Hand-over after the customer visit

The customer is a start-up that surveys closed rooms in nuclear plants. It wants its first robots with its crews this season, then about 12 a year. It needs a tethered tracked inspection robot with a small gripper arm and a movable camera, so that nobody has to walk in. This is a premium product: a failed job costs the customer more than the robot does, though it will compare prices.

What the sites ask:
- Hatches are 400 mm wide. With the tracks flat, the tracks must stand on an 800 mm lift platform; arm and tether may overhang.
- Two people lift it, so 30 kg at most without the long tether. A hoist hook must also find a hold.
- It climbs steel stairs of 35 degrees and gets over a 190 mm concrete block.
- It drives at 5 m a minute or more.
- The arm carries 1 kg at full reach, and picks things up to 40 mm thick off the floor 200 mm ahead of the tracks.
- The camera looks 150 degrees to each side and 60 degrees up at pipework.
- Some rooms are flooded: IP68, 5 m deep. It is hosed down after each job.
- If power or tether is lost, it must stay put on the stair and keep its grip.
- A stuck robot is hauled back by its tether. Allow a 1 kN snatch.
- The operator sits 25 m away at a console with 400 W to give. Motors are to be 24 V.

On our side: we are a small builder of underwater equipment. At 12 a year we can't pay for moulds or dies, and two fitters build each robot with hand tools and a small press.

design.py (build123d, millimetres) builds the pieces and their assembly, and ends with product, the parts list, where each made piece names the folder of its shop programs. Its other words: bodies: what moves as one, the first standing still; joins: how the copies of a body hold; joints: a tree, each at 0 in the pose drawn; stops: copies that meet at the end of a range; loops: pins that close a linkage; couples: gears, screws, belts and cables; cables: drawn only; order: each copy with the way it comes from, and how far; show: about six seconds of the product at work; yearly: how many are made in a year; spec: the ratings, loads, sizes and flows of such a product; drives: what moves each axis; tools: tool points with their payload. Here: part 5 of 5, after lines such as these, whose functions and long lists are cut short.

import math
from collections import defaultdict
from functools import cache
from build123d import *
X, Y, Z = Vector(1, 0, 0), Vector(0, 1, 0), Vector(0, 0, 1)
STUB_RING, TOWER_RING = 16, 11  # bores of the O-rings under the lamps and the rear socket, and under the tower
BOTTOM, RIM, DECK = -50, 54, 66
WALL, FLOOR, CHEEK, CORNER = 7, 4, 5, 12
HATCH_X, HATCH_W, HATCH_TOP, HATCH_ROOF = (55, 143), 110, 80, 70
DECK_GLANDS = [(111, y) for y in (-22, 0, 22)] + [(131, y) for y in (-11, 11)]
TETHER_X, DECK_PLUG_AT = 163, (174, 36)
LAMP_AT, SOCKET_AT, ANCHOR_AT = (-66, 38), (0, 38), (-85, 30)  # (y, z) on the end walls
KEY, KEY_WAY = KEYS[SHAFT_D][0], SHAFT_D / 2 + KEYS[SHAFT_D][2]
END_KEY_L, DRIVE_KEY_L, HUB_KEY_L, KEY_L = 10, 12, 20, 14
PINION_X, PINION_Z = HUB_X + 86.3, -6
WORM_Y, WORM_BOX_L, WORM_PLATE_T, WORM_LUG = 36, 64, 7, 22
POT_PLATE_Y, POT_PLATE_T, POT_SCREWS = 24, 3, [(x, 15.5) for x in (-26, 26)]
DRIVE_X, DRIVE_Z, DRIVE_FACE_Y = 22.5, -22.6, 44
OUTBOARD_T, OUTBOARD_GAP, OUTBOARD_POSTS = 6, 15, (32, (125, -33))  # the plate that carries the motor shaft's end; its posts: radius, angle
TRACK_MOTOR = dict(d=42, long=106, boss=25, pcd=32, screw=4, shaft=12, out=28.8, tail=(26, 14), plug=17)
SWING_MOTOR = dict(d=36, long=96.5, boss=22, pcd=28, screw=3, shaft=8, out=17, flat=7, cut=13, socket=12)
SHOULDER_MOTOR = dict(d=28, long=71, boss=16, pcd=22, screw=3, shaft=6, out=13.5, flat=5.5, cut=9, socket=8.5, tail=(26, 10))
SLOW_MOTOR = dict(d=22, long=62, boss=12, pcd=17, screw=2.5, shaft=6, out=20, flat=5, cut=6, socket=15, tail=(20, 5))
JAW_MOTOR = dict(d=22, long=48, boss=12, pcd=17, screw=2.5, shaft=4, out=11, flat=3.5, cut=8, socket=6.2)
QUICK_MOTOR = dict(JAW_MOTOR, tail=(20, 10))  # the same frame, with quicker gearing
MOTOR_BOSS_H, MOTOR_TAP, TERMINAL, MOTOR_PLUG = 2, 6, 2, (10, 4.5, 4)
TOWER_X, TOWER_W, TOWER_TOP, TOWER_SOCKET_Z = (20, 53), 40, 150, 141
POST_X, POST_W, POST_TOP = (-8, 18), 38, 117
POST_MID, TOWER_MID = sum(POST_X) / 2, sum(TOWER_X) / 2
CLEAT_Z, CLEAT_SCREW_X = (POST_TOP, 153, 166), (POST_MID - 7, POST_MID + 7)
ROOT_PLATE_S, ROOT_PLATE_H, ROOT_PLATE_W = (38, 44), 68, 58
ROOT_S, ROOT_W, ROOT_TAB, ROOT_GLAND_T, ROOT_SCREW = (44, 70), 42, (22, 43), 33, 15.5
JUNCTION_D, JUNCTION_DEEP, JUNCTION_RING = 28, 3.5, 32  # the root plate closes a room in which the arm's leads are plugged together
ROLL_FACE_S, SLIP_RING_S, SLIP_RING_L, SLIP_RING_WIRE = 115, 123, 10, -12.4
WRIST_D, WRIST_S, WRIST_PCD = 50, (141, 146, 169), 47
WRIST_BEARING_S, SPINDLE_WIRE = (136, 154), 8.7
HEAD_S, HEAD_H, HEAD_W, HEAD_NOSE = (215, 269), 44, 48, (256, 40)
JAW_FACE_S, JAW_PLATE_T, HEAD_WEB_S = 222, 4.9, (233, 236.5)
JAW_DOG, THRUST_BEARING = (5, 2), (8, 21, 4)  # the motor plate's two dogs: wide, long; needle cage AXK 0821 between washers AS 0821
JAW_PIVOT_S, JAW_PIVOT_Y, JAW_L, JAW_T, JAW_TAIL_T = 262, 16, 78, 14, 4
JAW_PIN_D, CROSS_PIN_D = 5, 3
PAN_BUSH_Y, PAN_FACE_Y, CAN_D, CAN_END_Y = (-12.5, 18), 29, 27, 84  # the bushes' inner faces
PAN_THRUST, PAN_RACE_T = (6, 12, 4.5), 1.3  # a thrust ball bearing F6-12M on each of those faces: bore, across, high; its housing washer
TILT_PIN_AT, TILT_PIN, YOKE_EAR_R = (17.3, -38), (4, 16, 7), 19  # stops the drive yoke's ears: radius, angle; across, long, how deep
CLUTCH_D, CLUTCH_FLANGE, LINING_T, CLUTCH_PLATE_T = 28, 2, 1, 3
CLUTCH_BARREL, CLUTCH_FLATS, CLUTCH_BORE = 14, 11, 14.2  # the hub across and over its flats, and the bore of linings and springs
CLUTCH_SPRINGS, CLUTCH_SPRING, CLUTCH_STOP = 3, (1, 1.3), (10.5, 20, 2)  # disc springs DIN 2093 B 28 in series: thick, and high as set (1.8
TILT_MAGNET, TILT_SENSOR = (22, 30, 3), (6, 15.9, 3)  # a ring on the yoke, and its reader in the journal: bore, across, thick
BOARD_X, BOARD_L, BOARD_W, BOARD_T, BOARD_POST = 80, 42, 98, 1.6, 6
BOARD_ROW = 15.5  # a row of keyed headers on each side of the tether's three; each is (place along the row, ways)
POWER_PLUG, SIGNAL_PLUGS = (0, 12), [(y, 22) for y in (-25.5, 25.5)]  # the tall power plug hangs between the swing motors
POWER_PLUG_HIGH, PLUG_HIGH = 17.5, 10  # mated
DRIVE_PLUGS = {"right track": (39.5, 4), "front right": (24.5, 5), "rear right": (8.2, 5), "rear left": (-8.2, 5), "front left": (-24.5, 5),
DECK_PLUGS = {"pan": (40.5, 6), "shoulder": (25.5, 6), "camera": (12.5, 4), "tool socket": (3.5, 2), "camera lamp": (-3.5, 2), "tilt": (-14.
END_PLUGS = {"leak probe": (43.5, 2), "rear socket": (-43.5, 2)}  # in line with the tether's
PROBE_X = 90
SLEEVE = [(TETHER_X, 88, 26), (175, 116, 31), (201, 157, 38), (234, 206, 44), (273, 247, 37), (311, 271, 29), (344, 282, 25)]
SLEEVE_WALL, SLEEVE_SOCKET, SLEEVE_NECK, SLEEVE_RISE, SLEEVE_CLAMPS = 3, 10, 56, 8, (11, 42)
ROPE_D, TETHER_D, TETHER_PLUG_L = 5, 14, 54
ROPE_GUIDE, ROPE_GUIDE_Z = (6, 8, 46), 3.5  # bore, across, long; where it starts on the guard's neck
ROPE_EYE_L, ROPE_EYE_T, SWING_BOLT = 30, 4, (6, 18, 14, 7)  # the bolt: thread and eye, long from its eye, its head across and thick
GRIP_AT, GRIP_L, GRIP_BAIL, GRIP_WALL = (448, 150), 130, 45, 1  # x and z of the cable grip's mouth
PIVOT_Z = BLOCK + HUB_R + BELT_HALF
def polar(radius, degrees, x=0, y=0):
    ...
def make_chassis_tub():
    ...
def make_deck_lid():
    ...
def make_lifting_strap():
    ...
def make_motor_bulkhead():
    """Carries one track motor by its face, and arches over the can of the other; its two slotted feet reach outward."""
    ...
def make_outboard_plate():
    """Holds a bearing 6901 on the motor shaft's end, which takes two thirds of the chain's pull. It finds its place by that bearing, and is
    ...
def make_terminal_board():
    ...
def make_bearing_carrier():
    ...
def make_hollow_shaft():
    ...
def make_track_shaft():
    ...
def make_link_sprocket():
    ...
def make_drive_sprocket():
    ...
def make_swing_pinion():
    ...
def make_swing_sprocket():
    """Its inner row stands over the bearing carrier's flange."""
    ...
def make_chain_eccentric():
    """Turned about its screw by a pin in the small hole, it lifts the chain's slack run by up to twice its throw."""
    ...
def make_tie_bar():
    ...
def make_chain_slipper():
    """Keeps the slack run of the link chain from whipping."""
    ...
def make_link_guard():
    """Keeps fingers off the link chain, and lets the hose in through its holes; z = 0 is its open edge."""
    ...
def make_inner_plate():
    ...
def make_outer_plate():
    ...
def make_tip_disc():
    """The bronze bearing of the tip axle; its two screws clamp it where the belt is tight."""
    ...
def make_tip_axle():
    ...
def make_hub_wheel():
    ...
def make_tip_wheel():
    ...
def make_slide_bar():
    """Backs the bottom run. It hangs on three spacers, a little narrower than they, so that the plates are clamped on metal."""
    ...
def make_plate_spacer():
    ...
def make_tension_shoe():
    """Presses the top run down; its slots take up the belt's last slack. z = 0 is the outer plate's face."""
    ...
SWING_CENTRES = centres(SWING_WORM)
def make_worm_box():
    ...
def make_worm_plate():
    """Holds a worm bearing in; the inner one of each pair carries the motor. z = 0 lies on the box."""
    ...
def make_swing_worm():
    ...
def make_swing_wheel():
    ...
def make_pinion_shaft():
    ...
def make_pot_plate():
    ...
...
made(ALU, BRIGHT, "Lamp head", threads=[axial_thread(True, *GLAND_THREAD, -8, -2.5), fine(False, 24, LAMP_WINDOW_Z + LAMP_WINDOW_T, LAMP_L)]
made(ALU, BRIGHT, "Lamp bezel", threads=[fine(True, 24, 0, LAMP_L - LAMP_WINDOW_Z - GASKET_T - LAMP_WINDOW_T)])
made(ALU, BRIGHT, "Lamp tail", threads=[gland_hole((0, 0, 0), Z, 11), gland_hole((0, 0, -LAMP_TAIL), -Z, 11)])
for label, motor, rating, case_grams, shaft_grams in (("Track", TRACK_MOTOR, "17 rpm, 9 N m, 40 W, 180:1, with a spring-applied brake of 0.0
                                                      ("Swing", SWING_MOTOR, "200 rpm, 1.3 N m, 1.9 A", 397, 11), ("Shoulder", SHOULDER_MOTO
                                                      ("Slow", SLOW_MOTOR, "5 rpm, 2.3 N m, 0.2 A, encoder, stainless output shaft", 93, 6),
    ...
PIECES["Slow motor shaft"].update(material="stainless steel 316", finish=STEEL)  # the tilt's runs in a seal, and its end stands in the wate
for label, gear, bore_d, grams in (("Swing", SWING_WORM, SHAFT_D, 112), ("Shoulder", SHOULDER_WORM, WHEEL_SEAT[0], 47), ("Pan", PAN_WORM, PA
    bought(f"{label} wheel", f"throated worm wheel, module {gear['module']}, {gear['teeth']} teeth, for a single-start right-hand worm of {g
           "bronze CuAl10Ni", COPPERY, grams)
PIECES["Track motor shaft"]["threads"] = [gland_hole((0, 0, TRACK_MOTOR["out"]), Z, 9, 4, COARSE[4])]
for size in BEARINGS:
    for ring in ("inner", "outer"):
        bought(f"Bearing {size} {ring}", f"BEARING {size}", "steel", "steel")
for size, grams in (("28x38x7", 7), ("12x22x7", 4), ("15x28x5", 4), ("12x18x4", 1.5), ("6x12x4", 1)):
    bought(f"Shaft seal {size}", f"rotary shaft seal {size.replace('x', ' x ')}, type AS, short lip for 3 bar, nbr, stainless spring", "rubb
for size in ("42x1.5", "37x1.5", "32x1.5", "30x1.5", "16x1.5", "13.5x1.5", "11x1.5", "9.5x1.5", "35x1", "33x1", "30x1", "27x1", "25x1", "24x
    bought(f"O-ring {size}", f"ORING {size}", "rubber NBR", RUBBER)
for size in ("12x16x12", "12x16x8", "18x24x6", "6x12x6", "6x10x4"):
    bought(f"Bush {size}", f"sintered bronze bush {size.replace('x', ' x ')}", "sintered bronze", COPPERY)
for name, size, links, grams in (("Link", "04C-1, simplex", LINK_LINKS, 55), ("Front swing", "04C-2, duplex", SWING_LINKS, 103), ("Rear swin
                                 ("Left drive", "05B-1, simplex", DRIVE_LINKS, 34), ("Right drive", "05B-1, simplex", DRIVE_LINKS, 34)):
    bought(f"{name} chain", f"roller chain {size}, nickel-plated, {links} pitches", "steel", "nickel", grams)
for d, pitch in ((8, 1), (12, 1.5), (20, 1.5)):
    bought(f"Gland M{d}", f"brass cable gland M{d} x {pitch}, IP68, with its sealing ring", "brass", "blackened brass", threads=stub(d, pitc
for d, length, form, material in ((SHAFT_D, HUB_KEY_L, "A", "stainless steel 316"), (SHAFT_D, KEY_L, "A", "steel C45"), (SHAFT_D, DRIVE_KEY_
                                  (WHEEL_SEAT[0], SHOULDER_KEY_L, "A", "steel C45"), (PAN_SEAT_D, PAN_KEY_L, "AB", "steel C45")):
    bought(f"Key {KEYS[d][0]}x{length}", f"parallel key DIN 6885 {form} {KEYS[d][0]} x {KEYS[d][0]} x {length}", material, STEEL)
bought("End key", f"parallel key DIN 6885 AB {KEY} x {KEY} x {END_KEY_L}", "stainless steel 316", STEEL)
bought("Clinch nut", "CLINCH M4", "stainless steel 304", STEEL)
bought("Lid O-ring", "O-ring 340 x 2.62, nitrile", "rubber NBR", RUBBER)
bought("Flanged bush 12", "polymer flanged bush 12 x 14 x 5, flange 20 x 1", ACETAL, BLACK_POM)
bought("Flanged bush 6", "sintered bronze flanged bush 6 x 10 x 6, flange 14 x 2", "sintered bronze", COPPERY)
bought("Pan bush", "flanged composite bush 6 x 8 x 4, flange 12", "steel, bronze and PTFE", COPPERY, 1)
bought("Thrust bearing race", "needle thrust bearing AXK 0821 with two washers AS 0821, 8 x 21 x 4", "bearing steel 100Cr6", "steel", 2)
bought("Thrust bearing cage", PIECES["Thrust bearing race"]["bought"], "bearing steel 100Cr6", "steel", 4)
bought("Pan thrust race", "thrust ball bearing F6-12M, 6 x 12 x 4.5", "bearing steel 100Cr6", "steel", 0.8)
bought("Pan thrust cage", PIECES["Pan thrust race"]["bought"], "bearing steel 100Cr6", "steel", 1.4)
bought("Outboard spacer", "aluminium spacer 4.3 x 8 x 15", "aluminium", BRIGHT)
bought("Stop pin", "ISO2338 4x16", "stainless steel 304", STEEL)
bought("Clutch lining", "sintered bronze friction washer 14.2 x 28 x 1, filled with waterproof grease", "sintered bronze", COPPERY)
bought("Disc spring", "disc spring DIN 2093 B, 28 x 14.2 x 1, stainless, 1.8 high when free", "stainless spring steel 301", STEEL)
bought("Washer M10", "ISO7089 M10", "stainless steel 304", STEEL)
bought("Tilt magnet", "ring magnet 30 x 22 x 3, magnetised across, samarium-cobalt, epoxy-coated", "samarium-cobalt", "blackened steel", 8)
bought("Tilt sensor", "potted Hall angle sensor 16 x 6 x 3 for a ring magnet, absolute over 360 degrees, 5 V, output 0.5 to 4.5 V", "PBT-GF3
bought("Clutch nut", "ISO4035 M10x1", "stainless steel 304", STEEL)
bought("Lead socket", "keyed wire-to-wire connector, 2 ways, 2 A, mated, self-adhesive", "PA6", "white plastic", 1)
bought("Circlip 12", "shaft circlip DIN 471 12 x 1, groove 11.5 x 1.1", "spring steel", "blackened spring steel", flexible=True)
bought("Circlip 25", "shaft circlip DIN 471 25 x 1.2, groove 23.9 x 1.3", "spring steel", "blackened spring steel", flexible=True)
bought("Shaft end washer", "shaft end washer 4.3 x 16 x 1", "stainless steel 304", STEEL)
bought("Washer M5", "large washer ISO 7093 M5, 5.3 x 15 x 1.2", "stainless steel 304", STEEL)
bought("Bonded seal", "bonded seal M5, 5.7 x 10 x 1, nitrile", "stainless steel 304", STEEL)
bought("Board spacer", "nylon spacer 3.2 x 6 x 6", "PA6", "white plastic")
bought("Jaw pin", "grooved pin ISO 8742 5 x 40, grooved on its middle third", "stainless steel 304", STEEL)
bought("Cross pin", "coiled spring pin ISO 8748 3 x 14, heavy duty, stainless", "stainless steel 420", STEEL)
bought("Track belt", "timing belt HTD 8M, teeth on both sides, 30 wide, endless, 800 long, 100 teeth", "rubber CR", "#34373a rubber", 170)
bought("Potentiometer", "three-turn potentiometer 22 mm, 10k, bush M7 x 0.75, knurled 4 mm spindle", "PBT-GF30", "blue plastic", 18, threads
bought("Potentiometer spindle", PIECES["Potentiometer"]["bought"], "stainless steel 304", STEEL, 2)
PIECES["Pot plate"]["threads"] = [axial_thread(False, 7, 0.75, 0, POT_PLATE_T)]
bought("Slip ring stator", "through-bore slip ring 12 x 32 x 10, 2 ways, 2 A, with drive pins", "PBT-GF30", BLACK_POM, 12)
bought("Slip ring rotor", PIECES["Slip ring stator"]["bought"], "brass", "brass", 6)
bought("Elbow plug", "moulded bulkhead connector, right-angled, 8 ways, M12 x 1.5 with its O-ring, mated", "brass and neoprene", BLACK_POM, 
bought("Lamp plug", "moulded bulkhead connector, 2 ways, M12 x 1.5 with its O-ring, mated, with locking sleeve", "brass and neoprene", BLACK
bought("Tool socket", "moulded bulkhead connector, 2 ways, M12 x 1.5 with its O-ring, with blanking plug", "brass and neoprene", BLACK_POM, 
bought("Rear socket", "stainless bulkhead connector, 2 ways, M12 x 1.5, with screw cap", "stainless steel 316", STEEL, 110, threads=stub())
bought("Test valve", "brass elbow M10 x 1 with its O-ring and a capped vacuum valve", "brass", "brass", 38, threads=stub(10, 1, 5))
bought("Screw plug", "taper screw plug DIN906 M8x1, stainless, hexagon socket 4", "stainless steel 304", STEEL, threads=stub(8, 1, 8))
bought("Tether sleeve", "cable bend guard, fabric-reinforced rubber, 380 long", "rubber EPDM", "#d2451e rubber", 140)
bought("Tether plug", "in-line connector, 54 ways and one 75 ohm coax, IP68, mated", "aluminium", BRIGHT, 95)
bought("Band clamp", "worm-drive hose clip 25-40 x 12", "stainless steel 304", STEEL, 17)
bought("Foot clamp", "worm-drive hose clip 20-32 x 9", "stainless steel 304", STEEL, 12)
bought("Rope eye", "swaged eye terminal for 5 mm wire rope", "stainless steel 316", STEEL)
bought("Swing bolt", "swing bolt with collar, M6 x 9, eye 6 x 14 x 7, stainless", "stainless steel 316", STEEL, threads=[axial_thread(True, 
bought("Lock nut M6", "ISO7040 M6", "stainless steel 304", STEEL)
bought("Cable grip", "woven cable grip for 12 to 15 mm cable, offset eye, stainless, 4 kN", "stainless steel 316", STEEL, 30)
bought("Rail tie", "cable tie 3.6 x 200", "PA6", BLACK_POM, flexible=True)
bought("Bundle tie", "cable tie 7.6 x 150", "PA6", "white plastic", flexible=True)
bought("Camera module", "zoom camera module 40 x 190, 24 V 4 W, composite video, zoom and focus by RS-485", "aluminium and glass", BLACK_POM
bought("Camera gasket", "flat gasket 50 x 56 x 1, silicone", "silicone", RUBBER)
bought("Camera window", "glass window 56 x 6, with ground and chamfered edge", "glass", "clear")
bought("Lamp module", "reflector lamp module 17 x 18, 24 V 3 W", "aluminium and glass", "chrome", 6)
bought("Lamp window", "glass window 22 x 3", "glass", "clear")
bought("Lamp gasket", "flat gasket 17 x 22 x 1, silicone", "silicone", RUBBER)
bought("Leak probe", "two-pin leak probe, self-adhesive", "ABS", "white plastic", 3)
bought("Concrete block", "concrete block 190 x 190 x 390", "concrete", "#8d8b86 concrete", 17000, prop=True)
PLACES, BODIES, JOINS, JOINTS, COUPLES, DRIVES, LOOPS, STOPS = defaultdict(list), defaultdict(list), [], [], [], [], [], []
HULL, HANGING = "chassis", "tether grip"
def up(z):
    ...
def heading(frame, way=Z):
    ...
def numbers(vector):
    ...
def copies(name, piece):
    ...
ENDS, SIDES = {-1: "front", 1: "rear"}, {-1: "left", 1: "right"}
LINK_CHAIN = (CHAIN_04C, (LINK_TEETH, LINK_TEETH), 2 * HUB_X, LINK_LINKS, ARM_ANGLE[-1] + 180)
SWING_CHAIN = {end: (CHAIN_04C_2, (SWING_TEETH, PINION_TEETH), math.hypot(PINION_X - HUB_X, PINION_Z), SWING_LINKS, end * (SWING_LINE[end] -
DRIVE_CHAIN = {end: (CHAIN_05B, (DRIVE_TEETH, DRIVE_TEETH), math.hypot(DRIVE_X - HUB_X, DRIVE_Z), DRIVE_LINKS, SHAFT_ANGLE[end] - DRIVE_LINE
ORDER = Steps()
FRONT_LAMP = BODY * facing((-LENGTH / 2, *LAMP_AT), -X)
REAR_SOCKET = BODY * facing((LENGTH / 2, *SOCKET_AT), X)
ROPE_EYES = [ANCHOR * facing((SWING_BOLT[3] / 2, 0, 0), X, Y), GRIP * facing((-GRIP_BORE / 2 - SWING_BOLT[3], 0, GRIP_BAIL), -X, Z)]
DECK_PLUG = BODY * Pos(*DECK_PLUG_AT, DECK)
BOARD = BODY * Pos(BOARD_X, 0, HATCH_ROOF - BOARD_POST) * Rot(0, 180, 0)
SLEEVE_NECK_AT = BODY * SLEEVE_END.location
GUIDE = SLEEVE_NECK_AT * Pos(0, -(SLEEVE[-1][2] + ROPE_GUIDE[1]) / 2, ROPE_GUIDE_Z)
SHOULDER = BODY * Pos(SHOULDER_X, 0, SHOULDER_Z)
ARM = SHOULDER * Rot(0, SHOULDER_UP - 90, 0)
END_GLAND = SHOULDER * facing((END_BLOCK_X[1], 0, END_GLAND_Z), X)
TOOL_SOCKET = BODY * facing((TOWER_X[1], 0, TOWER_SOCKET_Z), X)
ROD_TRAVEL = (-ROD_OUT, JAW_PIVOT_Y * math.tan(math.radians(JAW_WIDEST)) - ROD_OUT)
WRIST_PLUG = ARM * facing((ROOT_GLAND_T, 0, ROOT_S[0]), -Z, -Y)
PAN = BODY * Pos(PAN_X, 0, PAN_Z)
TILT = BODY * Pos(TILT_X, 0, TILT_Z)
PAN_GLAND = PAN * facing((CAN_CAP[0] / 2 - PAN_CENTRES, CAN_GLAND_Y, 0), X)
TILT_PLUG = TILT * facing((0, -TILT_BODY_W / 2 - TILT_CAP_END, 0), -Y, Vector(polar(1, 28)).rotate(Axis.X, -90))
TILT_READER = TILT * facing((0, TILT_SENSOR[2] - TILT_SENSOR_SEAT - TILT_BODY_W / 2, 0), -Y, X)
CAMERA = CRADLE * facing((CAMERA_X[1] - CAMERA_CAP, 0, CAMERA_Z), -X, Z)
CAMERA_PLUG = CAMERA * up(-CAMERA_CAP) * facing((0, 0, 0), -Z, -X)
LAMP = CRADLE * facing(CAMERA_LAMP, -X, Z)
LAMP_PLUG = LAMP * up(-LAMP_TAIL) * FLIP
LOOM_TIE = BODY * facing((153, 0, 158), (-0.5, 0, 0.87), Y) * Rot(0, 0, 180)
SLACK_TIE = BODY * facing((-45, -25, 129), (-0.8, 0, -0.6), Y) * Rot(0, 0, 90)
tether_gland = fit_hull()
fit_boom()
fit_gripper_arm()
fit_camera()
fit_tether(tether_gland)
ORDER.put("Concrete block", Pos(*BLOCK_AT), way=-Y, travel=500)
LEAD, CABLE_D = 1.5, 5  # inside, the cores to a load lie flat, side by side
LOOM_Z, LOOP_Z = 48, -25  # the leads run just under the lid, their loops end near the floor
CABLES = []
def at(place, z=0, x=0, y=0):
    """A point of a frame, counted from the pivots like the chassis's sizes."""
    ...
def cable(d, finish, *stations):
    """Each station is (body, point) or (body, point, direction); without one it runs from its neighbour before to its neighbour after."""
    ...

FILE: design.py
def laid(body, d, *corners):
    """The stations of straight runs between corners that are bent at three diameters."""
    points = [Vector(corner) for corner in corners]
    ways = [(b - a).normalized() for a, b in zip(points, points[1:])]
    stations = [(body, points[0], ways[0])]
    for corner, before, after in zip(points[1:], ways, ways[1:]):
        back = 3.2 * d * math.tan(math.radians(before.get_angle(after)) / 2)
        stations += [(body, corner - before * back, before), (body, corner + after * back, after)]
    stations.append((body, points[-1], ways[-1]))
    return [stations[0]] + [b for a, b in zip(stations, stations[1:]) if (b[1] - a[1]).length > 0.3]


def header(name):
    row, y = next((row, plugs[name][0]) for row, plugs in ((BOARD_ROW, DRIVE_PLUGS), (-BOARD_ROW, DECK_PLUGS), (0, END_PLUGS)) if name in plugs)
    return at(BOARD, BOARD_T + PLUG_HIGH, row, y)


def lead(name, *corners, d=LEAD, finish="white plastic"):
    """From a header on the board, down to the loom and along the corners."""
    plug = header(name)
    cable(d, finish, *laid(HULL, d, plug, (plug.X, plug.Y, LOOM_Z - 1), *corners))


def looped_lead(name, *corners, **look):
    """A lead to something in the tub hangs in a loop between the motors, so that the lid lifts far enough to pull its plug."""
    x, y, _ = header(name)
    lane, back = y / 3, x - 16.5
    lead(name, (x, lane, LOOM_Z - 8), (x, lane, LOOP_Z), (back, lane, LOOP_Z), (back, lane, LOOM_Z - 1), *corners, **look)


def wire_hull():
    motor_z, loom = PINION_Z + SWING_CENTRES, LOOM_Z - 1
    for side in SIDES:
        for end in ENDS:
            name, tail = f"{ENDS[end]} {SIDES[side]}", PINION_X - WORM_BOX_L / 2 - WORM_PLATE_T - motor_back(SWING_MOTOR) - MOTOR_PLUG[2] / 2
            y, pot_y = side * WORM_Y, side * (POT_PLATE_Y - POT_L + 4)
            looped_lead(name, (end * tail, y, loom), (end * tail, y, motor_z + MOTOR_PLUG[1] / 2), finish="red plastic")
            looped_lead(name, (end * 98, pot_y, loom), (end * 98, pot_y, PINION_Z), (end * (PINION_X - POT_D / 2 - TERMINAL), pot_y, PINION_Z))
        x, y = -side * DRIVE_X, -side * (motor_back(TRACK_MOTOR) - DRIVE_FACE_Y + MOTOR_PLUG[2] / 2)
        looped_lead(f"{SIDES[side]} track", (x, y, loom), (x, y, DRIVE_Z + TRACK_MOTOR["plug"] + MOTOR_PLUG[1] / 2), finish="red plastic")
    looped_lead("front lamp", (70, -60, loom), (40, LAMP_AT[0], LAMP_AT[1] + 3), (-150, *LAMP_AT), at(FRONT_LAMP, BULB_Z))
    looped_lead("rear socket", (120, 4, loom), (150, *SOCKET_AT), at(REAR_SOCKET, -STUB))
    looped_lead("leak probe", (104, 8, loom), (104, 6, -20), (PROBE_X, 0, -30), (PROBE_X, 0, BOTTOM + FLOOR + 6))
    lead("tool socket", (TOWER_MID, 0, loom - 1), (TOWER_MID, 0, TOWER_SOCKET_Z), at(TOOL_SOCKET, -STUB))
    inlet = (TETHER_X, 0, DECK - 6)
    cable(6, "red plastic", *laid(HULL, 6, at(BOARD, BOARD_T + POWER_PLUG_HIGH, y=POWER_PLUG[0]), (BOARD_X, 0, 24), (TETHER_X, 0, 24), inlet))
    for y, _ in SIGNAL_PLUGS:  # fanned flat over the swing motors, then gathered
        side = math.copysign(1, y)
        gather = (104, side * 5, 38)
        cable(1.7, "grey plastic", *laid(HULL, 1.7, at(BOARD, BOARD_T + PLUG_HIGH, y=y), (BOARD_X, y, loom - 0.5), (BOARD_X + 6, side * 12, loom - 2), (94, side * 5, 38), gather))
        cable(5, "grey plastic", *laid(HULL, 5, gather, (TETHER_X, side * 4, 38), (TETHER_X, side * 4, DECK - 6)))
    cable(2.5, "brown plastic", *laid(HULL, 2.5, inlet, (TETHER_X, 0, loom), (*DECK_GLANDS[4], loom), (*DECK_GLANDS[4], HATCH_ROOF)))  # the video's coax, with an in-line plug, passes the board by
    eased = [SLEEVE_PATH[0], SLEEVE_PATH[1] - X * 4, *SLEEVE_PATH[2:]]  # the tether takes the wide side of the sleeve's first bend
    cable(TETHER_D, "orange rubber", (HULL, (TETHER_X, 0, DECK - 6), Z), *[(HULL, point, way) for point, way in zip(eased, SLEEVE_WAYS)], (HULL, at(SLEEVE_NECK_AT, 4), SLEEVE_END.z_dir))
    neck, (x, z), lying = SLEEVE_END.z_dir, GRIP_AT, TETHER_D / 2 - PIVOT_Z
    cable(ROPE_D, "#d9d4c8 plastic", (HULL, at(ROPE_EYES[0], ROPE_EYE_T, ROPE_EYE_L), Z), (HULL, (214, -66, 98)), (HULL, (236, -45, 132)), (HULL, (251, -25, 176)), (HULL, (279, -10, 218)), (HULL, (318, 0, 249)),
          (HULL, at(GUIDE), neck), (HULL, at(GUIDE, ROPE_GUIDE[2]), neck), (HANGING, at(ROPE_EYES[1], ROPE_EYE_T, ROPE_EYE_L + 12), -Z), (HANGING, at(ROPE_EYES[1], ROPE_EYE_T, ROPE_EYE_L), -Z))
    # The tether's slack bow, and its way through the grip to the floor; the rest of its 30 m is left out with the console
    cable(TETHER_D, "orange rubber", (HULL, at(SLEEVE_NECK_AT, SLEEVE_NECK + TETHER_PLUG_L), neck), (HULL, (x + 60, 0, z + 100), -Z), (HULL, (x + 30, 0, z + 50), (-0.85, 0, -0.5)), (HANGING, (x, 0, z), -Z),
          (HANGING, (x, 0, z - GRIP_L), -Z), (HULL, (x, 0, lying + 70), -Z), (HULL, (x + 70, 0, lying), X))


def over_tower(tie, cleat_y):
    """Through the tie, over the tower and through the cleat, which only guides."""
    return [(HULL, at(LOOM_TIE, 0, *tie), heading(LOOM_TIE)), (HULL, (116, cleat_y * 0.7, 176 - tie[1]), -X), (HULL, (70, cleat_y, 165 - tie[1] / 2)),
            (HULL, (POST_X[1] + 6, cleat_y, CLEAT_Z[1]), -X), (HULL, (POST_X[0], cleat_y, CLEAT_Z[1]), -X)]


def from_deck(name, gland, tie, cleat_y):
    """A cable's cores inside the hull, and its first stations outside, from the gland that grips it."""
    x, y = DECK_GLANDS[gland]
    lead(name, (x, y, LOOM_Z - 1), (x, y, HATCH_ROOF))
    return [(HULL, (x, y, HATCH_ROOF), Z), (HULL, (x, y, HATCH_TOP + GLANDS[12][1]), Z), (HULL, (x * 0.8 + 35, y * 0.8, 120 - tie[1]), (152 - x, -y / 2, 21)), *over_tower(tie, cleat_y)]


def into(body, place, z=0, x=0):
    """The last station of a cable that enters a plug against the frame's z, or an elbow against its x."""
    return body, at(place, z, x), -heading(place, X if x else Z)


def hairpin(x, y_in, y_out, z):
    """Forward, half a turn, and back."""
    return [(HULL, (x, y_in, z), -X), (HULL, (x - abs(y_out - y_in) / 2, (y_in + y_out) / 2, z), (0, y_out - y_in, 0)), (HULL, (x, y_out, z), X)]


def coil(x, y, radius, low, high):
    """One rising turn that starts and ends heading forward."""
    return [(HULL, (*polar(radius, 90 + 90 * k, x, y), low + (high - low) * (k / 4) ** 2), (*polar(1, 180 + 90 * k), 0.08 * k)) for k in range(5)]


def wire_boom():
    (rail_y, low), (_, high) = RAIL_CABLES
    slack = lambda y: (HULL, at(SLACK_TIE, 0, y), heading(SLACK_TIE))
    arch = [(HULL, (78, -24, 162)), (HULL, (50, -28, 151), -X), (HULL, (31, -28, 166), (-0.4, 0, 1)), (HULL, (7, -27, 183), -X), (HULL, (-19, -26, 163))]
    cable(CABLE_D, RUBBER, *from_deck("wrist", 0, (5.4, 2.8), CLEAT_CABLES[0])[:-3], *arch, slack(3), (HULL, (-90, rail_y, low + 1)), (HULL, (RAIL_TIE_X, rail_y, low), -X), (HULL, (-222, -33, 102)),
          (HULL, (-250, -54, 103)), (HULL, (-266, -74, 122)), (HULL, (-280, -74, 144)), ("arm", at(WRIST_PLUG, ELBOW_Z, ELBOW_L + 22) + (8, 0, -2)), into("arm", WRIST_PLUG, ELBOW_Z, ELBOW_L))
    # The three cables of the camera's head lie in loose loops beside the rail, which pay out as it pans.
    cable(CABLE_D, RUBBER, *from_deck("tilt", 3, (5.4, -2.8), CLEAT_CABLES[1]), slack(-3), (HULL, (-90, rail_y, high + 2)), (HULL, (RAIL_TIE_X, rail_y, high), -X), *coil(-188, -50, 22, 116, 126)[:-1],
          (HULL, (-184, -33, 129), (-1, -0.2, 0.4)), (HULL, (-203, -58, 150)), into("pan", TILT_PLUG, ELBOW_Z, ELBOW_L))
    cable(CABLE_D, RUBBER, *from_deck("camera lamp", 1, (0, 2.8), CLEAT_CABLES[2]), (HULL, (-40, -13, 155)), (HULL, (-64, -27, 152)), (HULL, (-92, -34, 132)), *hairpin(-136, -34, -70, 123),
          (HULL, (-100, -68, 127)), (HULL, (-76, -60, 154)), (HULL, (-56, -56, 196)), ("camera", (-92, -54, 227)), into("camera", LAMP_PLUG, LAMP_PLUG_L))
    cable(CABLE_D, RUBBER, *from_deck("camera", 4, (0, -2.8), CLEAT_CABLES[3]), (HULL, (-40, 14, 152)), (HULL, (-75, 31, 124)), *hairpin(-136, 34, 72, 113), (HULL, (-96, 66, 114)), (HULL, (-78, 44, 134)),
          (HULL, (-92, 18, 158)), (HULL, (-106, 3, 186)), into("camera", CAMERA_PLUG, ELBOW_Z, ELBOW_L))
    tail = SHOULDER * Pos(SHOULDER_FACE_X + motor_back(SHOULDER_MOTOR) + MOTOR_PLUG[2], 0, SHOULDER_CENTRES)
    cable(CABLE_D, RUBBER, *from_deck("shoulder", 2, (-5.4, 2.8), CLEAT_CABLES[4]), (HULL, (-44, 8, 144)), into(HULL, END_GLAND, GLANDS[12][1]), into(HULL, END_GLAND, -6))
    cable(1, "red plastic", into(HULL, END_GLAND, -6), (HULL, at(tail, MOTOR_PLUG[1] / 2, -1), (-0.3, 0, -1)))
    lead("pan", (*DECK_PLUG_AT, LOOM_Z - 1), at(DECK_PLUG, -STUB))
    behind = [(HULL, at(DECK_PLUG, ELBOW_Z, ELBOW_L), X), (HULL, (212, 36, 94), Z), (HULL, (205, 35, 108), (-0.8, -0.15, 0.6)), (HULL, (168, 20, 134))]
    cable(CABLE_D, RUBBER, *behind, *over_tower((-5.4, -2.8), CLEAT_CABLES[5]), (HULL, (-44, 25, 134)), (HULL, (-84, 25, 108)), (HULL, (-150, 26, 104)), (HULL, (-172, 58, 124)), (HULL, (-188, 90, 146)),
          into(HULL, PAN_GLAND, GLANDS[8][1]), into(HULL, PAN_GLAND, -4.5))
    pan_tail = PAN * Pos(-PAN_CENTRES, PAN_FACE_Y + motor_back(QUICK_MOTOR) + MOTOR_PLUG[2] / 2, 0)
    cable(1, "red plastic", into(HULL, PAN_GLAND, -4.5), (HULL, at(pan_tail, x=MOTOR_PLUG[0] / 2), -X))
    cable(1.5, "red plastic", into("pan", TILT_PLUG, -STUB), ("pan", at(TILT, y=TILT_FACE_Y - motor_back(SLOW_MOTOR) - MOTOR_PLUG[2]), Y))
    cable(1, "white plastic", *laid("pan", 1, at(TILT_PLUG, -STUB), at(TILT_READER, 0, -1.4), at(TILT_READER, -7, -1.4), at(TILT_READER, -7, 5.3), at(TILT_READER, -2.5, 5.3)))
    cable(3, "white plastic", into("camera", CAMERA_PLUG, -STUB), ("camera", at(CAMERA, 10), heading(CAMERA)))
    cable(2, "white plastic", into("camera", LAMP_PLUG, -STUB), ("camera", at(LAMP, BULB_Z), heading(LAMP)))
    way, socket, junction = -SLIP_RING_WIRE, ROLL_FACE_S - motor_back(SLOW_MOTOR) - MOTOR_PLUG[2] / 2, ROOT_PLATE_S[1] - JUNCTION_DEEP + 1.5
    inward = [at(WRIST_PLUG, -STUB), at(ARM, ROOT_PLUG_S, ROOT_GLAND_T), at(ARM, ROOT_PLUG_S, way)]
    cable(1.5, "red plastic", *laid("arm", 1.5, *inward, at(ARM, socket, way), at(ARM, socket, MOTOR_PLUG[0] / 2)))
    cable(1, "white plastic", *laid("arm", 1, *inward, at(ARM, junction, way), at(ARM, junction, 5)))
    cable(1, "white plastic", *laid("arm", 1, at(ARM, junction, -5), at(ARM, junction, -way), at(ARM, SLIP_RING_S - 2.5, -way)))  # with 60 of slack beside the motor
    cable(1, "white plastic", *laid("wrist", 1, at(ARM, ROTOR_SEAT_S, y=SPINDLE_WIRE), at(ARM, WRIST_S[2] - 4.5, y=SPINDLE_WIRE), at(ARM, JAW_FACE_S - motor_back(JAW_MOTOR) - MOTOR_PLUG[2], y=1)))


wire_hull()
wire_boom()

if __name__ == "__main__":
    assembly = Compound(children=[
        *copies("Concrete block", make_concrete_block()),  # Concrete block
        *copies("Chassis tub", make_chassis_tub()),  # Chassis tub
        *copies("Motor bulkhead", make_motor_bulkhead()),  # Motor bulkhead
        *copies("Outboard plate", make_outboard_plate()),  # Outboard plate
        *copies("Drive sprocket", make_drive_sprocket()),  # Drive sprocket
        *copies("Lifting strap", make_lifting_strap()),  # Lifting strap
        *copies("Bearing carrier", make_bearing_carrier()),  # Bearing carrier
        *copies("Hollow shaft", make_hollow_shaft()),  # Hollow shaft
        *copies("Track shaft", make_track_shaft()),  # Track shaft
        *copies("Worm box", make_worm_box()),  # Worm box
        *copies("Pinion shaft", make_pinion_shaft()),  # Pinion shaft
        *copies("Swing wheel", make_swing_wheel()),  # Swing wheel
        *copies("Swing worm", make_swing_worm()),  # Swing worm
        *copies("Worm plate", make_worm_plate()),  # Worm plate
        *copies("Pot plate", make_pot_plate()),  # Pot plate
        *copies("Swing pinion", make_swing_pinion()),  # Swing pinion
        *copies("Lamp head", make_lamp_head()),  # Lamp head
        *copies("Lamp bezel", make_lamp_bezel()),  # Lamp bezel
        *copies("Deck lid", make_deck_lid()),  # Deck lid
        *copies("Terminal board", make_terminal_board()),  # Terminal board
        *copies("Inner plate", make_inner_plate()),  # Inner plate
        *copies("Swing sprocket", make_swing_sprocket()),  # Swing sprocket
        *copies("Chain eccentric", make_chain_eccentric()),  # Chain eccentric
        *copies("Slide bar", make_slide_bar()),  # Slide bar
        *copies("Plate spacer", make_plate_spacer()),  # Plate spacer
        *copies("Outer plate", make_outer_plate()),  # Outer plate
        *copies("Tip disc", make_tip_disc()),  # Tip disc
        *copies("Hub wheel", make_hub_wheel()),  # Hub wheel
        *copies("Tip wheel", make_tip_wheel()),  # Tip wheel
        *copies("Tip axle", make_tip_axle()),  # Tip axle
        *copies("Tension shoe", make_tension_shoe()),  # Tension shoe
        *copies("Tie bar", make_tie_bar()),  # Tie bar
        *copies("Chain slipper", make_chain_slipper()),  # Chain slipper
        *copies("Link sprocket", make_link_sprocket()),  # Link sprocket
        *copies("Link guard", make_link_guard()),  # Link guard
        *copies("Shoulder housing", make_shoulder_housing()),  # Shoulder housing
        *copies("Shoulder cover", make_shoulder_cover()),  # Shoulder cover
        *copies("Shoulder shaft", make_shoulder_shaft()),  # Shoulder shaft
        *copies("Shoulder wheel", make_shoulder_wheel()),  # Shoulder wheel
        *copies("Shoulder worm", make_shoulder_worm()),  # Shoulder worm
        *copies("Motor tube", make_motor_tube()),  # Motor tube
        *copies("Tube collar", make_tube_collar()),  # Tube collar
        *copies("End block", make_end_block()),  # End block
        *copies("Deck rail", make_deck_rail()),  # Deck rail
        *copies("Rail foot", make_rail_foot()),  # Rail foot
        *copies("Rail post", make_rail_post()),  # Rail post
        *copies("Tower", make_tower()),  # Tower
        *copies("Cleat base", make_cleat_base()),  # Cleat base
        *copies("Cleat cap", make_cleat_cap()),  # Cleat cap
        *copies("Shoulder lug", make_shoulder_lug()),  # Shoulder lug
        *copies("Root block", make_root_block()),  # Root block
        *copies("Root plate", make_root_plate()),  # Root plate
        *copies("Arm tube", make_arm_tube()),  # Arm tube
        *copies("Wrist housing", make_wrist_housing()),  # Wrist housing
        *copies("Wrist spindle", make_wrist_spindle()),  # Wrist spindle
        *copies("Jaw motor plate", make_jaw_motor_plate()),  # Jaw motor plate
        *copies("Jaw screw", make_jaw_screw()),  # Jaw screw

        *copies("Gripper head", make_gripper_head()),  # Gripper head
        *copies("Push rod", make_push_rod()),  # Push rod
        *copies("Jaw", make_jaw()),  # Jaw
        *copies("Pan box", make_pan_box()),  # Pan box
        *copies("Pan wheel", make_pan_wheel()),  # Pan wheel
        *copies("Pan spindle", make_pan_spindle()),  # Pan spindle
        *copies("Pan worm", make_pan_worm()),  # Pan worm
        *copies("Pan cover", make_pan_cover()),  # Pan cover
        *copies("Pan motor can", make_pan_motor_can()),  # Pan motor can
        *copies("Pan motor cap", make_pan_motor_cap()),  # Pan motor cap
        *copies("Post brace", make_post_brace()),  # Post brace
        *copies("Tilt body", make_tilt_body()),  # Tilt body
        *copies("Tilt motor cap", make_tilt_motor_cap()),  # Tilt motor cap
        *copies("Seal cap", make_seal_cap()),  # Seal cap
        *copies("Bearing yoke", make_bearing_yoke()),  # Bearing yoke
        *copies("Clutch hub", make_clutch_hub()),  # Clutch hub
        *copies("Drive yoke", make_drive_yoke()),  # Drive yoke
        *copies("Clutch washer", make_clutch_washer()),  # Clutch washer
        *copies("Camera saddle", make_camera_saddle()),  # Camera saddle
        *copies("Camera tube", make_camera_tube()),  # Camera tube
        *copies("Camera bezel", make_camera_bezel()),  # Camera bezel
        *copies("Camera cap", make_camera_cap()),  # Camera cap
        *copies("Camera ring", make_camera_ring()),  # Camera ring
        *copies("Lamp tail", make_lamp_tail()),  # Lamp tail
        *copies("Rope guide", make_rope_guide()),  # Rope guide
        *copies("Band clamp", make_hose_clip(SLEEVE[-1][2], 12, ROPE_GUIDE[1])),  # Band clamp
        *copies("Bearing 6001 inner", make_inner_ring("6001")),  # Bearing 6001 inner
        *copies("Bearing 6001 outer", make_outer_ring("6001")),  # Bearing 6001 outer
        *copies("Bearing 6805 inner", make_inner_ring("6805")),  # Bearing 6805 inner
        *copies("Bearing 6805 outer", make_outer_ring("6805")),  # Bearing 6805 outer
        *copies("Bearing 6901 inner", make_inner_ring("6901")),  # Bearing 6901 inner
        *copies("Bearing 6901 outer", make_outer_ring("6901")),  # Bearing 6901 outer
        *copies("Board spacer", make_ring(3.2, 6, BOARD_POST)),  # Board spacer
        *copies("Bonded seal", make_ring(5.1, 10, 1)),  # Bonded seal
        *copies("Bundle tie", make_bundle_tie()),  # Bundle tie
        *copies("Bush 12x16x12", make_ring(12, 16, 12)),  # Bush 12x16x12
        *copies("Bush 12x16x8", make_ring(12, 16, 8)),  # Bush 12x16x8
        *copies("Bush 18x24x6", make_ring(18, 24, 6)),  # Bush 18x24x6
        *copies("Bush 6x10x4", make_ring(6, 10, 4)),  # Bush 6x10x4
        *copies("Bush 6x12x6", make_ring(6, 12, 6)),  # Bush 6x12x6
        *copies("Cable grip", make_cable_grip()),  # Cable grip
        *copies("Camera gasket", make_ring(50, WINDOW_D, GASKET_T)),  # Camera gasket
        *copies("Camera module", make_camera_module()),  # Camera module
        *copies("Camera window", make_round(WINDOW_D, WINDOW_T)),  # Camera window
        *copies("Circlip 12", make_circlip(11.5, 1, 1.8, 3.3)),  # Circlip 12
        *copies("Circlip 25", make_circlip(23.9, 1.2, 3, 4.4)),  # Circlip 25
        *copies("Clinch nut", make_clinch_nut()),  # Clinch nut
        *copies("Clutch lining", make_ring(CLUTCH_BORE, CLUTCH_D, LINING_T)),  # Clutch lining
        *copies("Clutch nut", make_clutch_nut()),  # Clutch nut
        *copies("Cross pin", make_round(CROSS_PIN_D, 14)),  # Cross pin
        *copies("Disc spring", make_disc_spring()),  # Disc spring
        *copies("Elbow plug", make_elbow_plug()),  # Elbow plug
        *copies("End key", make_end_key(KEY, END_KEY_L)),  # End key
        *copies("Flanged bush 12", make_flanged_bush(12, 14, 5, 20, 1)),  # Flanged bush 12
        *copies("Flanged bush 6", make_flanged_bush(6, 10, 6, 14, 2)),  # Flanged bush 6
        *copies("Foot clamp", make_hose_clip(SLEEVE[0][2], 9)),  # Foot clamp
        *copies("Front swing chain", make_chain(SWING_CHAIN[-1])),  # Front swing chain
        *copies("Gland M12", make_gland(12)),  # Gland M12
        *copies("Gland M20", make_gland(20)),  # Gland M20
        *copies("Gland M8", make_gland(8)),  # Gland M8
        *copies("Jaw motor", make_motor_case(JAW_MOTOR)),  # Jaw motor
        *copies("Jaw motor shaft", make_motor_shaft(JAW_MOTOR)),  # Jaw motor shaft
        *copies("Jaw pin", make_round(JAW_PIN_D, HEAD_NOSE[1])),  # Jaw pin
        *copies("Key 3x8", make_end_key(3, 8)),  # Key 3x8
        *copies("Key 4x12", make_end_key(KEY, DRIVE_KEY_L)),  # Key 4x12
        *copies("Key 4x14", make_key(4, 14)),  # Key 4x14
        *copies("Key 4x20", make_key(4, 20)),  # Key 4x20
        *copies("Key 5x12", make_key(5, 12)),  # Key 5x12
        *copies("Lamp gasket", make_ring(17, 22, GASKET_T)),  # Lamp gasket
        *copies("Lamp module", make_lamp_module()),  # Lamp module
        *copies("Lamp plug", make_lamp_plug()),  # Lamp plug
        *copies("Lamp window", make_round(22, LAMP_WINDOW_T)),  # Lamp window
        *copies("Lead socket", make_lead_socket()),  # Lead socket
        *copies("Leak probe", make_leak_probe()),  # Leak probe
        *copies("Left drive chain", make_chain(DRIVE_CHAIN[1])),  # Left drive chain
        *copies("Lid O-ring", make_lid_ring()),  # Lid O-ring
        *copies("Link chain", make_chain(LINK_CHAIN)),  # Link chain
        *copies("Lock nut M6", make_lock_nut()),  # Lock nut M6
        *copies("O-ring 11x1.5", make_o_ring(TOWER_RING, 1.5)),  # O-ring 11x1.5
        *copies("O-ring 13.5x1.5", make_o_ring(13.5, 1.5)),  # O-ring 13.5x1.5
        *copies("O-ring 16x1.5", make_o_ring(STUB_RING, 1.5)),  # O-ring 16x1.5
        *copies("O-ring 22x1", make_o_ring(22, 1)),  # O-ring 22x1
        *copies("O-ring 24x1", make_o_ring(24, 1)),  # O-ring 24x1
        *copies("O-ring 25x1", make_o_ring(25, 1)),  # O-ring 25x1
        *copies("O-ring 27x1", make_o_ring(27, 1)),  # O-ring 27x1
        *copies("O-ring 30x1", make_o_ring(30, 1)),  # O-ring 30x1
        *copies("O-ring 30x1.5", make_o_ring(30, 1.5)),  # O-ring 30x1.5
        *copies("O-ring 32x1.5", make_o_ring(32, 1.5)),  # O-ring 32x1.5
        *copies("O-ring 33x1", make_o_ring(33, 1)),  # O-ring 33x1
        *copies("O-ring 35x1", make_o_ring(35, 1)),  # O-ring 35x1
        *copies("O-ring 37x1.5", make_o_ring(37, 1.5)),  # O-ring 37x1.5
        *copies("O-ring 42x1.5", make_o_ring(42, 1.5)),  # O-ring 42x1.5
        *copies("O-ring 56x2", make_o_ring(56, 2)),  # O-ring 56x2
        *copies("O-ring 9.5x1.5", make_o_ring(9.5, 1.5)),  # O-ring 9.5x1.5
        *copies("Outboard spacer", make_ring(4.3, 8, OUTBOARD_GAP)),  # Outboard spacer
        *copies("Pan bush", make_flanged_bush(6, 8, 4, 12, 1)),  # Pan bush
        *copies("Pan thrust cage", make_ring(PAN_THRUST[0], PAN_THRUST[1] - 0.2, PAN_THRUST[2] - PAN_RACE_T)),  # Pan thrust cage
        *copies("Pan thrust race", make_ring(PAN_THRUST[0] + 0.2, PAN_THRUST[1], PAN_RACE_T)),  # Pan thrust race
        *copies("Potentiometer", make_pot_case()),  # Potentiometer
        *copies("Potentiometer spindle", make_round(4, 17.5)),  # Potentiometer spindle
        *copies("Quick motor", make_motor_case(QUICK_MOTOR)),  # Quick motor
        *copies("Quick motor shaft", make_motor_shaft(QUICK_MOTOR)),  # Quick motor shaft
        *copies("Rail tie", make_rail_tie()),  # Rail tie
        *copies("Rear socket", make_rear_socket()),  # Rear socket
        *copies("Rear swing chain", make_chain(SWING_CHAIN[1])),  # Rear swing chain
        *copies("Right drive chain", make_chain(DRIVE_CHAIN[-1])),  # Right drive chain
        *copies("Rope eye", make_rope_eye()),  # Rope eye
        *copies("Screw plug", make_screw_plug()),  # Screw plug
        *copies("Shaft end washer", make_ring(4.3, 16, 1)),  # Shaft end washer
        *copies("Shaft seal 12x18x4", make_shaft_seal(12, 18, 4)),  # Shaft seal 12x18x4
        *copies("Shaft seal 12x22x7", make_shaft_seal(12, 22, 7)),  # Shaft seal 12x22x7
        *copies("Shaft seal 15x28x5", make_shaft_seal(15, 28, 5)),  # Shaft seal 15x28x5
        *copies("Shaft seal 28x38x7", make_shaft_seal(28, 38, 7)),  # Shaft seal 28x38x7
        *copies("Shaft seal 6x12x4", make_shaft_seal(6, 12, 4)),  # Shaft seal 6x12x4
        *copies("Shoulder motor", make_motor_case(SHOULDER_MOTOR)),  # Shoulder motor
        *copies("Shoulder motor shaft", make_motor_shaft(SHOULDER_MOTOR)),  # Shoulder motor shaft
        *copies("Slip ring rotor", make_slip_ring_rotor()),  # Slip ring rotor
        *copies("Slip ring stator", make_slip_ring_stator()),  # Slip ring stator
        *copies("Slow motor", make_motor_case(SLOW_MOTOR)),  # Slow motor
        *copies("Slow motor shaft", make_motor_shaft(SLOW_MOTOR)),  # Slow motor shaft
        *copies("Stop pin", make_round(*TILT_PIN[:2])),  # Stop pin
        *copies("Swing bolt", make_swing_bolt()),  # Swing bolt
        *copies("Swing motor", make_motor_case(SWING_MOTOR)),  # Swing motor
        *copies("Swing motor shaft", make_motor_shaft(SWING_MOTOR)),  # Swing motor shaft
        *copies("Test valve", make_test_valve()),  # Test valve
        *copies("Tether plug", make_tether_plug()),  # Tether plug
        *copies("Tether sleeve", make_tether_sleeve()),  # Tether sleeve
        *copies("Thrust bearing cage", make_ring(*THRUST_BEARING[:2], THRUST_BEARING[2] - 1)),  # Thrust bearing cage
        *copies("Thrust bearing race", make_ring(*THRUST_BEARING[:2], 1)),  # Thrust bearing race
        *copies("Tilt magnet", make_ring(*TILT_MAGNET)),  # Tilt magnet
        *copies("Tilt sensor", make_tilt_sensor()),  # Tilt sensor
        *copies("Tool socket", make_tool_socket()),  # Tool socket
        *copies("Track belt", make_track_belt()),  # Track belt
        *copies("Track motor", make_motor_case(TRACK_MOTOR)),  # Track motor
        *copies("Track motor shaft", make_track_motor_shaft()),  # Track motor shaft
        *copies("Washer M5", make_ring(5.3, 15, 1.2)),  # Washer M5
        *copies("Washer M10", make_ring(*CLUTCH_STOP)),  # Washer M10
        *copies("Button screw M3x4", make_button_screw(3, 4)),  # Button screw M3x4
        *copies("Button screw M3x6", make_button_screw(3, 6)),  # Button screw M3x6
        *copies("Button screw M3x8", make_button_screw(3, 8)),  # Button screw M3x8
        *copies("Button screw M4x10", make_button_screw(4, 10)),  # Button screw M4x10
        *copies("Button screw M4x12", make_button_screw(4, 12)),  # Button screw M4x12
        *copies("Button screw M4x14", make_button_screw(4, 14)),  # Button screw M4x14
        *copies("Button screw M4x16", make_button_screw(4, 16)),  # Button screw M4x16
        *copies("Button screw M4x30", make_button_screw(4, 30)),  # Button screw M4x30
        *copies("Button screw M4x6", make_button_screw(4, 6)),  # Button screw M4x6
        *copies("Button screw M4x8", make_button_screw(4, 8)),  # Button screw M4x8
        *copies("Button screw M5x10", make_button_screw(5, 10)),  # Button screw M5x10
        *copies("Button screw M5x12", make_button_screw(5, 12)),  # Button screw M5x12
        *copies("Button screw M5x16", make_button_screw(5, 16)),  # Button screw M5x16
        *copies("Button screw M5x8", make_button_screw(5, 8)),  # Button screw M5x8
        *copies("Button screw M6x20", make_button_screw(6, 20)),  # Button screw M6x20
        *copies("Cap screw M2.5x6", make_cap_screw(2.5, 6)),  # Cap screw M2.5x6
        *copies("Cap screw M3x10", make_cap_screw(3, 10)),  # Cap screw M3x10
        *copies("Cap screw M3x12", make_cap_screw(3, 12)),  # Cap screw M3x12
        *copies("Cap screw M3x8", make_cap_screw(3, 8)),  # Cap screw M3x8
        *copies("Cap screw M4x14", make_cap_screw(4, 14)),  # Cap screw M4x14
        *copies("Cap screw M4x16", make_cap_screw(4, 16)),  # Cap screw M4x16
        *copies("Cap screw M4x20", make_cap_screw(4, 20)),  # Cap screw M4x20
        *copies("Cap screw M4x25", make_cap_screw(4, 25)),  # Cap screw M4x25
        *copies("Cap screw M4x55", make_cap_screw(4, 55)),  # Cap screw M4x55
        *copies("Cap screw M4x6", make_cap_screw(4, 6)),  # Cap screw M4x6
        *copies("Cap screw M4x8", make_cap_screw(4, 8)),  # Cap screw M4x8
        *copies("Cap screw M5x14", make_cap_screw(5, 14)),  # Cap screw M5x14
        *copies("Cap screw M5x16", make_cap_screw(5, 16)),  # Cap screw M5x16
        *copies("Cap screw M5x35", make_cap_screw(5, 35)),  # Cap screw M5x35
        *copies("Set screw M3x4", make_set_screw(3, 4)),  # Set screw M3x4
        *copies("Set screw M4x4", make_set_screw(4, 4)),  # Set screw M4x4
        *copies("Set screw M4x6", make_set_screw(4, 6)),  # Set screw M4x6
    ])

product = {
    "name": "Tracked inspection robot",
    "yearly": 12,
    "pieces": PIECES,
    "bodies": dict(BODIES),
    "joins": JOINS,
    "joints": JOINTS,
    "couples": COUPLES,
    "loops": LOOPS,
    "stops": STOPS,
    "drives": DRIVES,
    "tools": [{"on": "Gripper head-1", "at": numbers((ARM * up(JAW_PIVOT_S + JAW_L - 15)).position), "payload_kg": 1}],
    # No driver rides on the robot: the console feeds every load through a pair of its own, and the terminal board joins the tether's cores to keyed plugs.
    # Tether: 30 m, 14 across; 12 cores of 0.75 mm2 (1.5 ohm a loop), 16 of 0.25 mm2 (4.5 ohm), 26 of 0.14 mm2 (8 ohm), the signals in screened pairs, a 75 ohm coax, and an aramid braid of 5 kN under its jacket.
    # Motor rail, 30 V, capped at 12.2 A, from the console's isolated supply; its latching stop button opens the contactor on this rail. Each motor has a fused, reversing, current-limited driver there,
    # which adds the tether's drop (4.5 V at the most), so that 24 V reach the motor:
    #   track motors 2 x 1.7 A (3 A peak), swing motors 4 x 1.1 A, on the 0.75 cores: red leads from the board's front row.
    #   Motor, worm (0.44 efficient) and chain give an arm 28 N m an ampere, so each swing driver limits at 1.6 A, the train's peak of 45 N m, and cuts out after 2 s there.
    #   shoulder limited to 0.7 A (15 N m), pan to 0.46 A (5 N m, for 2 s), tilt 0.2 A, on 0.25 cores: a deck cable each. Wrist roll 0.2 A and jaws 0.4 A: the wrist cable, the jaws through the slip ring.
    #   track brakes 2 x 0.2 A, on one output of this rail and in the track motors' leads: a stop or a cut tether closes them, and each holds 11 N m against 4.75 on a stair of 35 degrees.
    #   The worms and the lead screw lock themselves; tilt and roll are held by their 1000:1 gearheads.
    # Video rail, 24 V 2 A, which stays on at a stop: camera 4 W with its RS-485 pair and its coax (camera cable), two lamps of 3 W on a dimmer, tool socket and rear socket 0.5 A each.
    # Sensor rails, which stay on too: 10 V 10 mA for the four swing potentiometers (white leads, to analogue inputs) and the leak probe (to an alarm input);
    #   6 V 120 mA, of which 5 V arrive, for the position sensors, each with two signal cores in its motor's cable. No axis is homed, and none moves to learn where it stands:
    #   shoulder and pan have multi-turn absolute encoders (RS-485), which count without power, ahead of keyed worm stages that can't slip;
    #   tilt has the Hall sensor at its yoke, behind the clutch (analogue input), and one channel of its motor's encoder for speed. Their zeros are stored at the works.
    #   Roll has no limit to keep: its encoder's two channels go to a counter, which is zeroed by eye.
    "cables": CABLES,
    "order": list(ORDER),
    "show": [
        {"move": {"left track": 180, "right track": 180, "pan": 45, "tilt": -25}, "seconds": 1.2},
        {"move": {"front left swing": 60, "pan": -45}, "seconds": 1},
        {"move": {"front left swing": 0, "pan": 0, "tilt": -15, "shoulder": -45}, "seconds": 1},
        {"move": {"front right swing": 45, "shoulder": -40, "wrist roll": 90, "grip": round(ROD_TRAVEL[1], 3)}, "seconds": 0.8},
        {"move": {"front right swing": 0, "shoulder": -45, "wrist roll": 80, "grip": round(ROD_TRAVEL[0], 3)}, "seconds": 0.8},
        {"move": {"rear left swing": 95, "shoulder": 10, "wrist roll": -90, "tilt": 0}, "seconds": 1},
        {"move": {"rear left swing": 0, "shoulder": -10, "wrist roll": 10, "grip": 0}, "seconds": 0.8},
        {"move": {"rear right swing": 60, "left track": 90, "right track": 270}, "seconds": 0.7},
        {"move": {"rear right swing": 0, "shoulder": 0, "wrist roll": 0}, "seconds": 0.7},
    ],
    "spec": {"grams": 23000 + 560, "volts": 24, "watts": 400, "ip": 68},
}
